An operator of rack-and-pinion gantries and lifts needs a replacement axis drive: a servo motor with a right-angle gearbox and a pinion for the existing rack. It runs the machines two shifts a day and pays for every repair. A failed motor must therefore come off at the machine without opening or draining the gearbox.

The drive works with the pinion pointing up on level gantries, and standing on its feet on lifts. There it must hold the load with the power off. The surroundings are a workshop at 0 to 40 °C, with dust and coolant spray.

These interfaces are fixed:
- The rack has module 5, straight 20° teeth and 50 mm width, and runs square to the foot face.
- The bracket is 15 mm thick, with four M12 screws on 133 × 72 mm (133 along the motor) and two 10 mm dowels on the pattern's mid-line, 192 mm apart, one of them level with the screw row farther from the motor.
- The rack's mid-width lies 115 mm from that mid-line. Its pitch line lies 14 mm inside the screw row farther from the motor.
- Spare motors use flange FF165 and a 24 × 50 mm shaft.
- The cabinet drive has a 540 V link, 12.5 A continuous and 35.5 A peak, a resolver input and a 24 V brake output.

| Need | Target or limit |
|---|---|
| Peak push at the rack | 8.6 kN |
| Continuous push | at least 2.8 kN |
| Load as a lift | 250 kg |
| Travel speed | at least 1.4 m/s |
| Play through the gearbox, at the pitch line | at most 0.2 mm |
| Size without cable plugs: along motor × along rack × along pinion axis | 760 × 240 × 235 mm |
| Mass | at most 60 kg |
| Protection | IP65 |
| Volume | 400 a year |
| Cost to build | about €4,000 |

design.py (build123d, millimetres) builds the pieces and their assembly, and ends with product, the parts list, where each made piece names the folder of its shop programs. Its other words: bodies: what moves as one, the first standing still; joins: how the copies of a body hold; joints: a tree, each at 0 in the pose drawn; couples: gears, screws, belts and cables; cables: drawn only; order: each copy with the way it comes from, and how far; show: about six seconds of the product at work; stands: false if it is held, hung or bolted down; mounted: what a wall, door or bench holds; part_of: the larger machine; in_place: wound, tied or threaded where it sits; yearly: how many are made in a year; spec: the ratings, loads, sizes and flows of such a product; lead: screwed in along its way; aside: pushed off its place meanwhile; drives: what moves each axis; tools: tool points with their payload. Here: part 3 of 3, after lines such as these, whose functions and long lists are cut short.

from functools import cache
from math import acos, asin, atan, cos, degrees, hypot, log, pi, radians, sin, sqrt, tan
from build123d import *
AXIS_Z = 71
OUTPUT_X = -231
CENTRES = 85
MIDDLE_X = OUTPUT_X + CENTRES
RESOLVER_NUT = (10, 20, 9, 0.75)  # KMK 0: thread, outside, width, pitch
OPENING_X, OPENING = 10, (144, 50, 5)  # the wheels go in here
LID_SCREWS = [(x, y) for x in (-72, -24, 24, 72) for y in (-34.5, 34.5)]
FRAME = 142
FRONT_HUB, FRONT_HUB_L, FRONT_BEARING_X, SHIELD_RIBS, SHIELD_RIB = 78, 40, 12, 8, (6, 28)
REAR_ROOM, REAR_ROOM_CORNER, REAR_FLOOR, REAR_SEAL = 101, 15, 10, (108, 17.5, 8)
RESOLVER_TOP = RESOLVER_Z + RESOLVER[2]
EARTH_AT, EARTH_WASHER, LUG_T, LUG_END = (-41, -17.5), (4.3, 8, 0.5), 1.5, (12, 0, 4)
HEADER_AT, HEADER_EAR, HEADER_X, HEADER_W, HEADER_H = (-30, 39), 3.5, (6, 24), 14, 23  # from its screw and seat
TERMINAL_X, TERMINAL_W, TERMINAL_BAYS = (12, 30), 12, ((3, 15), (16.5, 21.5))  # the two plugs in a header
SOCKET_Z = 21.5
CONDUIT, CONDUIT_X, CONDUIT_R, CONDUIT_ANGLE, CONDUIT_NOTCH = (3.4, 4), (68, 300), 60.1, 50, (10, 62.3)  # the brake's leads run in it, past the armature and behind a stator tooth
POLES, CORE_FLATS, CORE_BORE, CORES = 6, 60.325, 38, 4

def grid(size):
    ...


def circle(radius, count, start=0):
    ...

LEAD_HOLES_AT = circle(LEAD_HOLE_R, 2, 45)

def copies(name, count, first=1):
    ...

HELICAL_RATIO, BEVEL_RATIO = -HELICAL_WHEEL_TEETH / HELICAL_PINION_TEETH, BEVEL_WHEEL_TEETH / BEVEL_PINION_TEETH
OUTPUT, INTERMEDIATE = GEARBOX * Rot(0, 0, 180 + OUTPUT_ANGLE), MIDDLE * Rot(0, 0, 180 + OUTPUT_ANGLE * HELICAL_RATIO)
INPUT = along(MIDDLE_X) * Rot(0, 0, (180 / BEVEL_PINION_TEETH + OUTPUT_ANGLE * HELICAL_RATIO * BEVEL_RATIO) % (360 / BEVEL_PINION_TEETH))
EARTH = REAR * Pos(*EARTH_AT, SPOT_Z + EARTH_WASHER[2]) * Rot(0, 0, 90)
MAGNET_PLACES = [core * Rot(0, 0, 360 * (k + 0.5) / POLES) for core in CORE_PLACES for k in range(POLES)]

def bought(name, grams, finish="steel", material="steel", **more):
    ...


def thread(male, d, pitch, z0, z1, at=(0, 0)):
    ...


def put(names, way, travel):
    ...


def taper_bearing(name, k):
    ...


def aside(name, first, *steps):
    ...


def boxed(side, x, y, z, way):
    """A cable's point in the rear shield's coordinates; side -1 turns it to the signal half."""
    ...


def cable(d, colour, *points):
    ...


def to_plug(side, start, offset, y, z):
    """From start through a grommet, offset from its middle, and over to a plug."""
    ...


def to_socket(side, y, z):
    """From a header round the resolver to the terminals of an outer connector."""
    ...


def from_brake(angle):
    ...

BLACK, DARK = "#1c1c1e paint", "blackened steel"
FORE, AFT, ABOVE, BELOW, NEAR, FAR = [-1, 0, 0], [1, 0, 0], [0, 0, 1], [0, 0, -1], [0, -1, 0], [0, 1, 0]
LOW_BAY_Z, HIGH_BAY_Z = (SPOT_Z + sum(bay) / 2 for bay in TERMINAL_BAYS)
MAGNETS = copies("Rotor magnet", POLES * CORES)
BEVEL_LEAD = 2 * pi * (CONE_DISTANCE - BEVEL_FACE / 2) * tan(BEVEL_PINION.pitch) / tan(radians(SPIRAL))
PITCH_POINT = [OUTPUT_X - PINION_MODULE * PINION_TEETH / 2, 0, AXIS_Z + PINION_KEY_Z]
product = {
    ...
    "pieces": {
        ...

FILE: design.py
        "Resolver nut": bought("self-locking slotted shaft nut KMK 0, M10x0.75", 15, threads=[thread(False, RESOLVER_NUT[0], RESOLVER_NUT[3], 0, RESOLVER_NUT[2])]),
        "Resolver washer": bought("large washer ISO 7093 M4", 1),
        "Resolver screw": {"bought": "ISO4762 M4x8"},
        "Earth washer": bought("serrated lock washer DIN 6798 A 4.3", 0.15, "zinc steel"),
        "Earth screw": {"bought": "ISO4762 M4x8"},
        "Connector screw": {"bought": "ISO4762 M4x10", "finish": DARK},
        "Socket screw": {"bought": "ISO4762 M3x8", "finish": DARK},
        "Rear cover screw": {"bought": "ISO4762 M5x12", "finish": DARK},
    },
    "bodies": {
        "frame": ["Gear housing-1"],
        "output": ["Output shaft-1", "Helical wheel-1", "Wheel key-1", "Wheel spacer-1", "Pinion collar-1", "Set screw-1", "Pinion key-1", "Rack pinion-1", *copies("Output bearing cone", 2), "Output grease ring-1"],
        "intermediate": ["Helical pinion shaft-1", "Bevel wheel-1", "Small key-1", *copies("Intermediate bearing cone", 2), "Intermediate grease ring-1"],
        "rotor": ["Motor shaft-1", *copies("Rotor core", CORES), *copies("Core pin", CORES - 1), *copies("Balancing disc", 2), *MAGNETS, "Rotor bandage-1", "Rotor circlip-1",
                  "Front bearing inner ring-1", "Rear bearing inner ring-1", "Shaft circlip-1", "Brake armature-1", "Brake key-1", *copies("Brake shim", 2), "Brake circlip-1", "Resolver rotor-1", "Resolver nut-1",
                  "Bevel pinion shaft-1", "Input key-1", "Input shaft-1", "Input spacer-1", *copies("Input bearing cone", 2), "Input washer-1", "Input screw-1", "Bellows-1", "Clamp ring-1", "Clamp screw-1"],
    },

    # Rack pinion, rotor cores, discs, input cups and stator are shrunk together hot
    # The cups in the gear housing slide in H7 seats, between their cones and the shims that set them.
    "joins": [
        ["Bellows-1", "Input shaft-1", "weld"], ["Bellows-1", "Clamp ring-1", "weld"],  # by laser, round the cuffs, on a mandrel that keeps both bores in line
        *[[name, "Neck-1", "press"] for name in copies("Input bearing cup", 2)],
        *[[f"{name} bearing cone-{k}", shaft, "press"] for name, shaft in (("Output", "Output shaft-1"), ("Intermediate", "Helical pinion shaft-1"), ("Input", "Input shaft-1")) for k in (1, 2)],
        ["Helical wheel-1", "Output shaft-1", "press"], ["Rack pinion-1", "Output shaft-1", "press"], ["Bevel wheel-1", "Helical pinion shaft-1", "press"], ["Bevel pinion shaft-1", "Input shaft-1", "press"],
        ["Output seal-1", "Output cover-1", "press"], ["Input seal-1", "Neck-1", "press"], ["Motor seal-1", "Front shield-1", "press"], ["Access plug-1", "Adapter plate-1", "press"],
        ["Clamp ring-1", "Motor shaft-1", "clamp"],
        ["Stator stack-1", "Motor housing-1", "press"], ["Thermistor-1", "Stator winding-1", "glue"], ["Conduit-1", "Stator stack-1", "glue"],
        *[[name, "Motor shaft-1", "press"] for name in (*copies("Rotor core", CORES), *copies("Balancing disc", 2), "Front bearing inner ring-1", "Rear bearing inner ring-1")],
        *[[f"Core pin-{k}", f"Rotor core-{k}", "press"] for k in range(1, CORES)],
        *[[name, f"Rotor core-{1 + k // POLES}", "glue"] for k, name in enumerate(MAGNETS)],
        *[["Rotor bandage-1", name, "glue"] for name in MAGNETS],
        *[[name, "Rear shield-1", "snap"] for name in copies("Grommet", len(LEAD_HOLES_AT))],
    ],
    "joints": [
        {"name": "output", "type": "hinge", "on": "frame", "moves": "output", "at": [OUTPUT_X, 0, AXIS_Z], "axis": ABOVE},
        {"name": "intermediate", "type": "hinge", "on": "frame", "moves": "intermediate", "at": [MIDDLE_X, 0, AXIS_Z], "axis": ABOVE},
        {"name": "rotor", "type": "hinge", "on": "frame", "moves": "rotor", "at": [FRONT_BEARING_X, 0, AXIS_Z], "axis": AFT},
    ],
    # The rotor drives and the output follows; the couples count back from the controlled axis
    "couples": [
        {"follows": "intermediate", "drive": "output", "ratio": HELICAL_RATIO, "between": ["Helical pinion shaft-1", "Helical wheel-1"]},
        {"follows": "rotor", "drive": "intermediate", "ratio": BEVEL_RATIO, "between": ["Bevel pinion shaft-1", "Bevel wheel-1"]},
    ],
    "drives": [{"joint": "output", "by": ["Stator stack-1", MAGNETS[0]], "rated": 160, "peak": 430, "speed": 1780, "brake": True}],
    # The payload hangs on the machine's rack and asks 123 Nm as a lift; it is put at the pitch point
    "tools": [{"on": "Rack pinion-1", "at": PITCH_POINT, "payload_kg": 250}],
    # The drive stands in the machine's cabinet; it holds the fuses and the current limit, and its stop circuit removes torque and lets the brake close.
    # Power: inverter on a 540 V link, 3 x 400 V, 12.5 A continuous, 35.5 A peak -> M40 connector -> power header -> phase plug -> leads U, V, W (2.5 mm2) -> winding, star point inside.
    # Earth: M40 connector -> green lead (2.5 mm2) -> lug and screw on the rear shield.
    # Brake: the drive's brake output, 24 V 1.1 A -> M40 connector -> power header -> brake plug -> red and blue leads (0.5 mm2) -> conduit -> brake magnet.
    # Resolver: the drive's feedback input, 7 V 10 kHz 50 mA -> M23 socket -> signal header -> resolver plug -> six-core lead (excitation, sine, cosine).
    # Thermistor: the drive's PTC input, 5 V 1 mA -> M23 socket -> signal header -> thermistor plug -> two white leads.
    "cables": [
        *[cable(3, colour, *to_plug(1, None, (3.5 * k, -1), 0, LOW_BAY_Z + 3.5 * k)) for k, colour in enumerate(("black", "brown", "grey"), -1)],
        *[cable(3, colour, *to_socket(1, 0, SOCKET_Z + 0.5 + 3.5 * k)) for k, colour in enumerate(("black", "brown", "grey"), -1)],
        *[cable(1.5, colour, *to_plug(1, from_brake(CONDUIT_ANGLE + 0.75 * k), (2, 4.5 + k), 2 * k, HIGH_BAY_Z)) for k, colour in ((-1, "red"), (1, "blue"))],
        *[cable(1.5, colour, *to_socket(1, k, 28.5)) for k, colour in ((-1, "red"), (1, "blue"))],
        *[cable(1.2, "white", *to_plug(-1, None, (1 - k, 1 + k), 2 * k, LOW_BAY_Z)) for k in (-1, 1)],
        *[cable(1.2, "white", *to_socket(-1, k, 19)) for k in (-1, 1)],
        cable(2.5, "grey", boxed(-1, 10.5, 10.5, RESOLVER_TOP, (1, 1, 1.5)), boxed(-1, 19, 28, 29, FAR), boxed(-1, 8, HEADER_AT[1], HIGH_BAY_Z, FORE), boxed(-1, HEADER_AT[0] + TERMINAL_X[1], HEADER_AT[1], HIGH_BAY_Z, FORE)),
        cable(2.5, "grey", *to_socket(-1, 0, 24)),
        cable(3, "green", ["frame", (EARTH * Pos(LUG_END)).position, EARTH.x_axis.direction], boxed(1, -REAR_ROOM / 2 - 2, 5.5, 16, FORE), boxed(1, 6 - FRAME / 2, 5.5, 16, FORE)),
    ],
    "order": [
        aside("coupling", "Input shaft-1", put("Bellows-1", AFT, 10), put("Clamp ring-1", AFT, 10)),
        {"put": ["Gear housing-1"]},
        # Each wheel in turn is laid on a tube that comes up through its lower bearing seat, with a sprung, keyed pilot that centres and clocks it; the tubes take the press's force and are no pieces
        {"put": ["Bevel wheel-1"], "path": [[0, 0, 15], [OPENING_X - CENTRES, 0, 0], [0, 150, 0]]},
        aside("intermediate shaft", "Helical pinion shaft-1", put("Small key-1", INTERMEDIATE.x_axis.direction, 20)),
        put("@intermediate shaft", ABOVE, 110),
        {"put": ["Helical wheel-1"], "path": [[-2, 0, 0], [0, 17, 0], [OPENING_X + 2, 32, 0], [0, 120, 0]], "aside": {name: [3, 0, 0] for name in ("Helical pinion shaft-1", "Bevel wheel-1", "Small key-1")}},
        aside("output shaft", "Output shaft-1", put("Wheel key-1", OUTPUT.x_axis.direction, 20)),
        put("@output shaft", ABOVE, 110),
        put("Wheel spacer-1", BELOW, 60),
        put("Output grease ring-1", ABOVE, 130), put(taper_bearing("Output", 1), ABOVE, 120), put(taper_bearing("Output", 2), BELOW, 40),
        put("Intermediate grease ring-1", ABOVE, 40), put(taper_bearing("Intermediate", 1), ABOVE, 40), put(taper_bearing("Intermediate", 2), BELOW, 40),
        put(["Output shim-2", "Intermediate shim-2"], BELOW, 20),  # the lower intermediate pack sets the bevel wheel's height, and so the backlash
        aside("blind cover", "Blind cover-1", put("Output O-ring-2", ABOVE, 10)), put("@blind cover", BELOW, 20),
        aside("lower cover", "Intermediate cover-2", put("Intermediate O-ring-2", ABOVE, 10)), put("@lower cover", BELOW, 20),
        put(copies("Cover screw", 8, 9), BELOW, 30),
        put(["Output shim-1", "Intermediate shim-1"], ABOVE, 100),  # the upper packs are the cups' measured depth, less the spigot, and 0.03 for preload
        aside("output cover", "Output cover-1", put("Output O-ring-1", BELOW, 10), put("Output seal-1", ABOVE, 20)), put("@output cover", ABOVE, 100),
        aside("upper cover", "Intermediate cover-1", put("Intermediate O-ring-1", BELOW, 10)), put("@upper cover", ABOVE, 20),
        put(copies("Cover screw", 8), ABOVE, 30),
        aside("bevel pinion", "Bevel pinion shaft-1", put("Input key-1", INPUT.x_axis.direction, 20)),
        aside("neck", "Neck-1", put(taper_bearing("Input", 2), AFT, 60), put("Input seal-1", AFT, 50), put("@coupling", AFT, 90), put("Input spacer-1", FORE, 30),
              put(taper_bearing("Input", 1), FORE, 30), put("@bevel pinion", FORE, 50), put("Input washer-1", AFT, 70), put("Input screw-1", AFT, 90), put("Clamp screw-1", ABOVE, 50),
              put("Input shim-1", FORE, 50), put("Neck O-ring-1", FORE, 30)),
        {**put("@neck", AFT, 40), "lead": BEVEL_LEAD, "at": [MIDDLE_X, 0, AXIS_Z]},
        put(copies("Neck screw", 4), AFT, 80),
        put("Lid O-ring-1", FAR, 10), put("Lid-1", FAR, 10), put(copies("Lid screw", len(LID_SCREWS)), FAR, 25),
        put("Oil plug-1", BELOW, 20), put("Sight glass-1", FORE, 20), put("Breather-1", FAR, 20),  # the oil goes in before the breather and is no piece
        put("Adapter plate-1", AFT, 30), put(copies("Plate screw", 4), AFT, 45),
        *[aside(f"core {k}", f"Rotor core-{k}", put(f"Core pin-{k}", AFT, 15)) for k in range(1, CORES)],
        aside("rotor", "Motor shaft-1", put("Balancing disc-1", AFT, 260), *[put(f"@core {k}", AFT, 260) for k in range(1, CORES)], put(f"Rotor core-{CORES}", AFT, 130),
              put("Balancing disc-2", AFT, 90), put("Rotor circlip-1", AFT, 90), *[put(name, place.x_axis.direction, 15) for name, place in zip(MAGNETS, MAGNET_PLACES)],
              {"put": ["Rotor bandage-1"], "in_place": "wound"}, put(["Rear bearing outer ring-1", "Rear bearing inner ring-1"], AFT, 60),
              put("Brake shim-1", FORE, 140), put("Brake key-1", FAR, 20), put("Brake armature-1", FORE, 140), put("Brake shim-2", FORE, 120), put("Brake circlip-1", FORE, 120)),
        aside("front shield", "Front shield-1", put(["Front bearing outer ring-1", "Front bearing inner ring-1"], FORE, 40), put("Bore circlip-1", FORE, 20), put("Shield O-ring-1", AFT, 10),
              put("Brake magnet-1", AFT, 40), put(copies("Brake washer", 4), FORE, 15), put(copies("Brake screw", 4), FORE, 60),
              put("@rotor", AFT, 130), put("Shaft circlip-1", FORE, 70), put("Motor seal-1", FORE, 70)),
        aside("rear shield", "Rear shield-1", put(copies("Grommet", len(LEAD_HOLES_AT)), AFT, 45), put("Wave spring-1", FORE, 30), put("Shield O-ring-2", FORE, 20)),
        {"group": "stator", "steps": [{"put": ["Stator stack-1", "Stator winding-1"]}, put("Conduit-1", [0, *circle(1, 1, CONDUIT_ANGLE)[0]], 10), put("Thermistor-1", AFT, 10)]},
        aside("motor", "Motor housing-1", put("@stator", AFT, 270), put("@front shield", FORE, 310),
              *[{"put": [f"{name}-{k + 1}"], "path": [[-lift, 0, 0], [0, y, -z]]} for name, lift in (("Shield washer", 5), ("Shield screw", 22)) for k, (y, z) in enumerate(grid((60, 60)))],
              put("@rear shield", AFT, 60), put(copies("Shield washer", 4, 5), AFT, 40), put(copies("Shield screw", 4, 5), AFT, 60),
              put(["Resolver stator-1", "Resolver rotor-1"], AFT, 40), put("Resolver nut-1", AFT, 20),
              put(copies("Resolver washer", 3), AFT, 20), put(copies("Resolver screw", 3), AFT, 25), put("Earth washer-1", AFT, 35), put("Earth lug-1", AFT, 35), put("Earth screw-1", AFT, 40),
              put(["Power header-1", "Phase plug-1", "Brake plug-1"], AFT, 35), put(["Signal header-1", "Thermistor plug-1", "Resolver plug-1"], AFT, 35), put(copies("Header screw", 2), AFT, 40),
              {"group": "connector", "steps": [{"put": ["Power connector foot-1", "Power connector shell-1", "Power connector insert-1"]}, put("Connector O-ring-1", FORE, 20), put("Flange O-ring-1", FAR, 15)]},
              put("@connector", NEAR, 20), put(copies("Connector screw", 4), NEAR, 60),
              aside("socket", "Feedback socket-1", put("Flange O-ring-2", NEAR, 15)), put("@socket", FAR, 20), put(copies("Socket screw", 4), FAR, 30),
              put("Rear O-ring-1", AFT, 10), put("Rear cover-1", AFT, 10), put(copies("Rear cover screw", 4), AFT, 20)),
        put("@motor", AFT, 60),
        *[step for k, (y, z) in enumerate(grid((60, 60)), 1) for step in (
            aside(f"bolt {k}", f"Motor bolt-{k}", put(f"Motor washer-{k}", FORE, 30)), {"put": [f"@bolt {k}"], "path": [[23.5, 0, 0], [0, y, z]]})],
        put("Access plug-1", ABOVE, 15),  # the clamp screw, loose until now, is first tightened through this hole
        put("Pinion collar-1", ABOVE, 80), put("Set screw-1", NEAR, 20), put("Pinion key-1", OUTPUT.x_axis.direction, 20), put("Rack pinion-1", ABOVE, 60),
        put(copies("Foot screw", 4), NEAR, 30),
    ],
    "show": [{"move": {"output": 360}, "seconds": 2.5}, {"move": {"output": 180}, "seconds": 1.5}, {"move": {"output": 270}, "seconds": 0.8}, {"move": {"output": 0}, "seconds": 1.7}],
    "stands": False,
    "mounted": ["Gear housing-1", *copies("Foot screw", 4)],
    "part_of": "rack-and-pinion gantry",
    "spec": {
        "grams": 48000,
        "ip": 65,
        "loads": [{"joint": "output", "newton_metres": 430}, {"on": "Rack pinion-1", "newtons": 8600, "way": FAR, "at": PITCH_POINT}],
        "mates": [["Gear housing-1", "M12"], ["Output shaft-1", "M16"], ["Front shield-1", "PCD 165"]],
    },
}
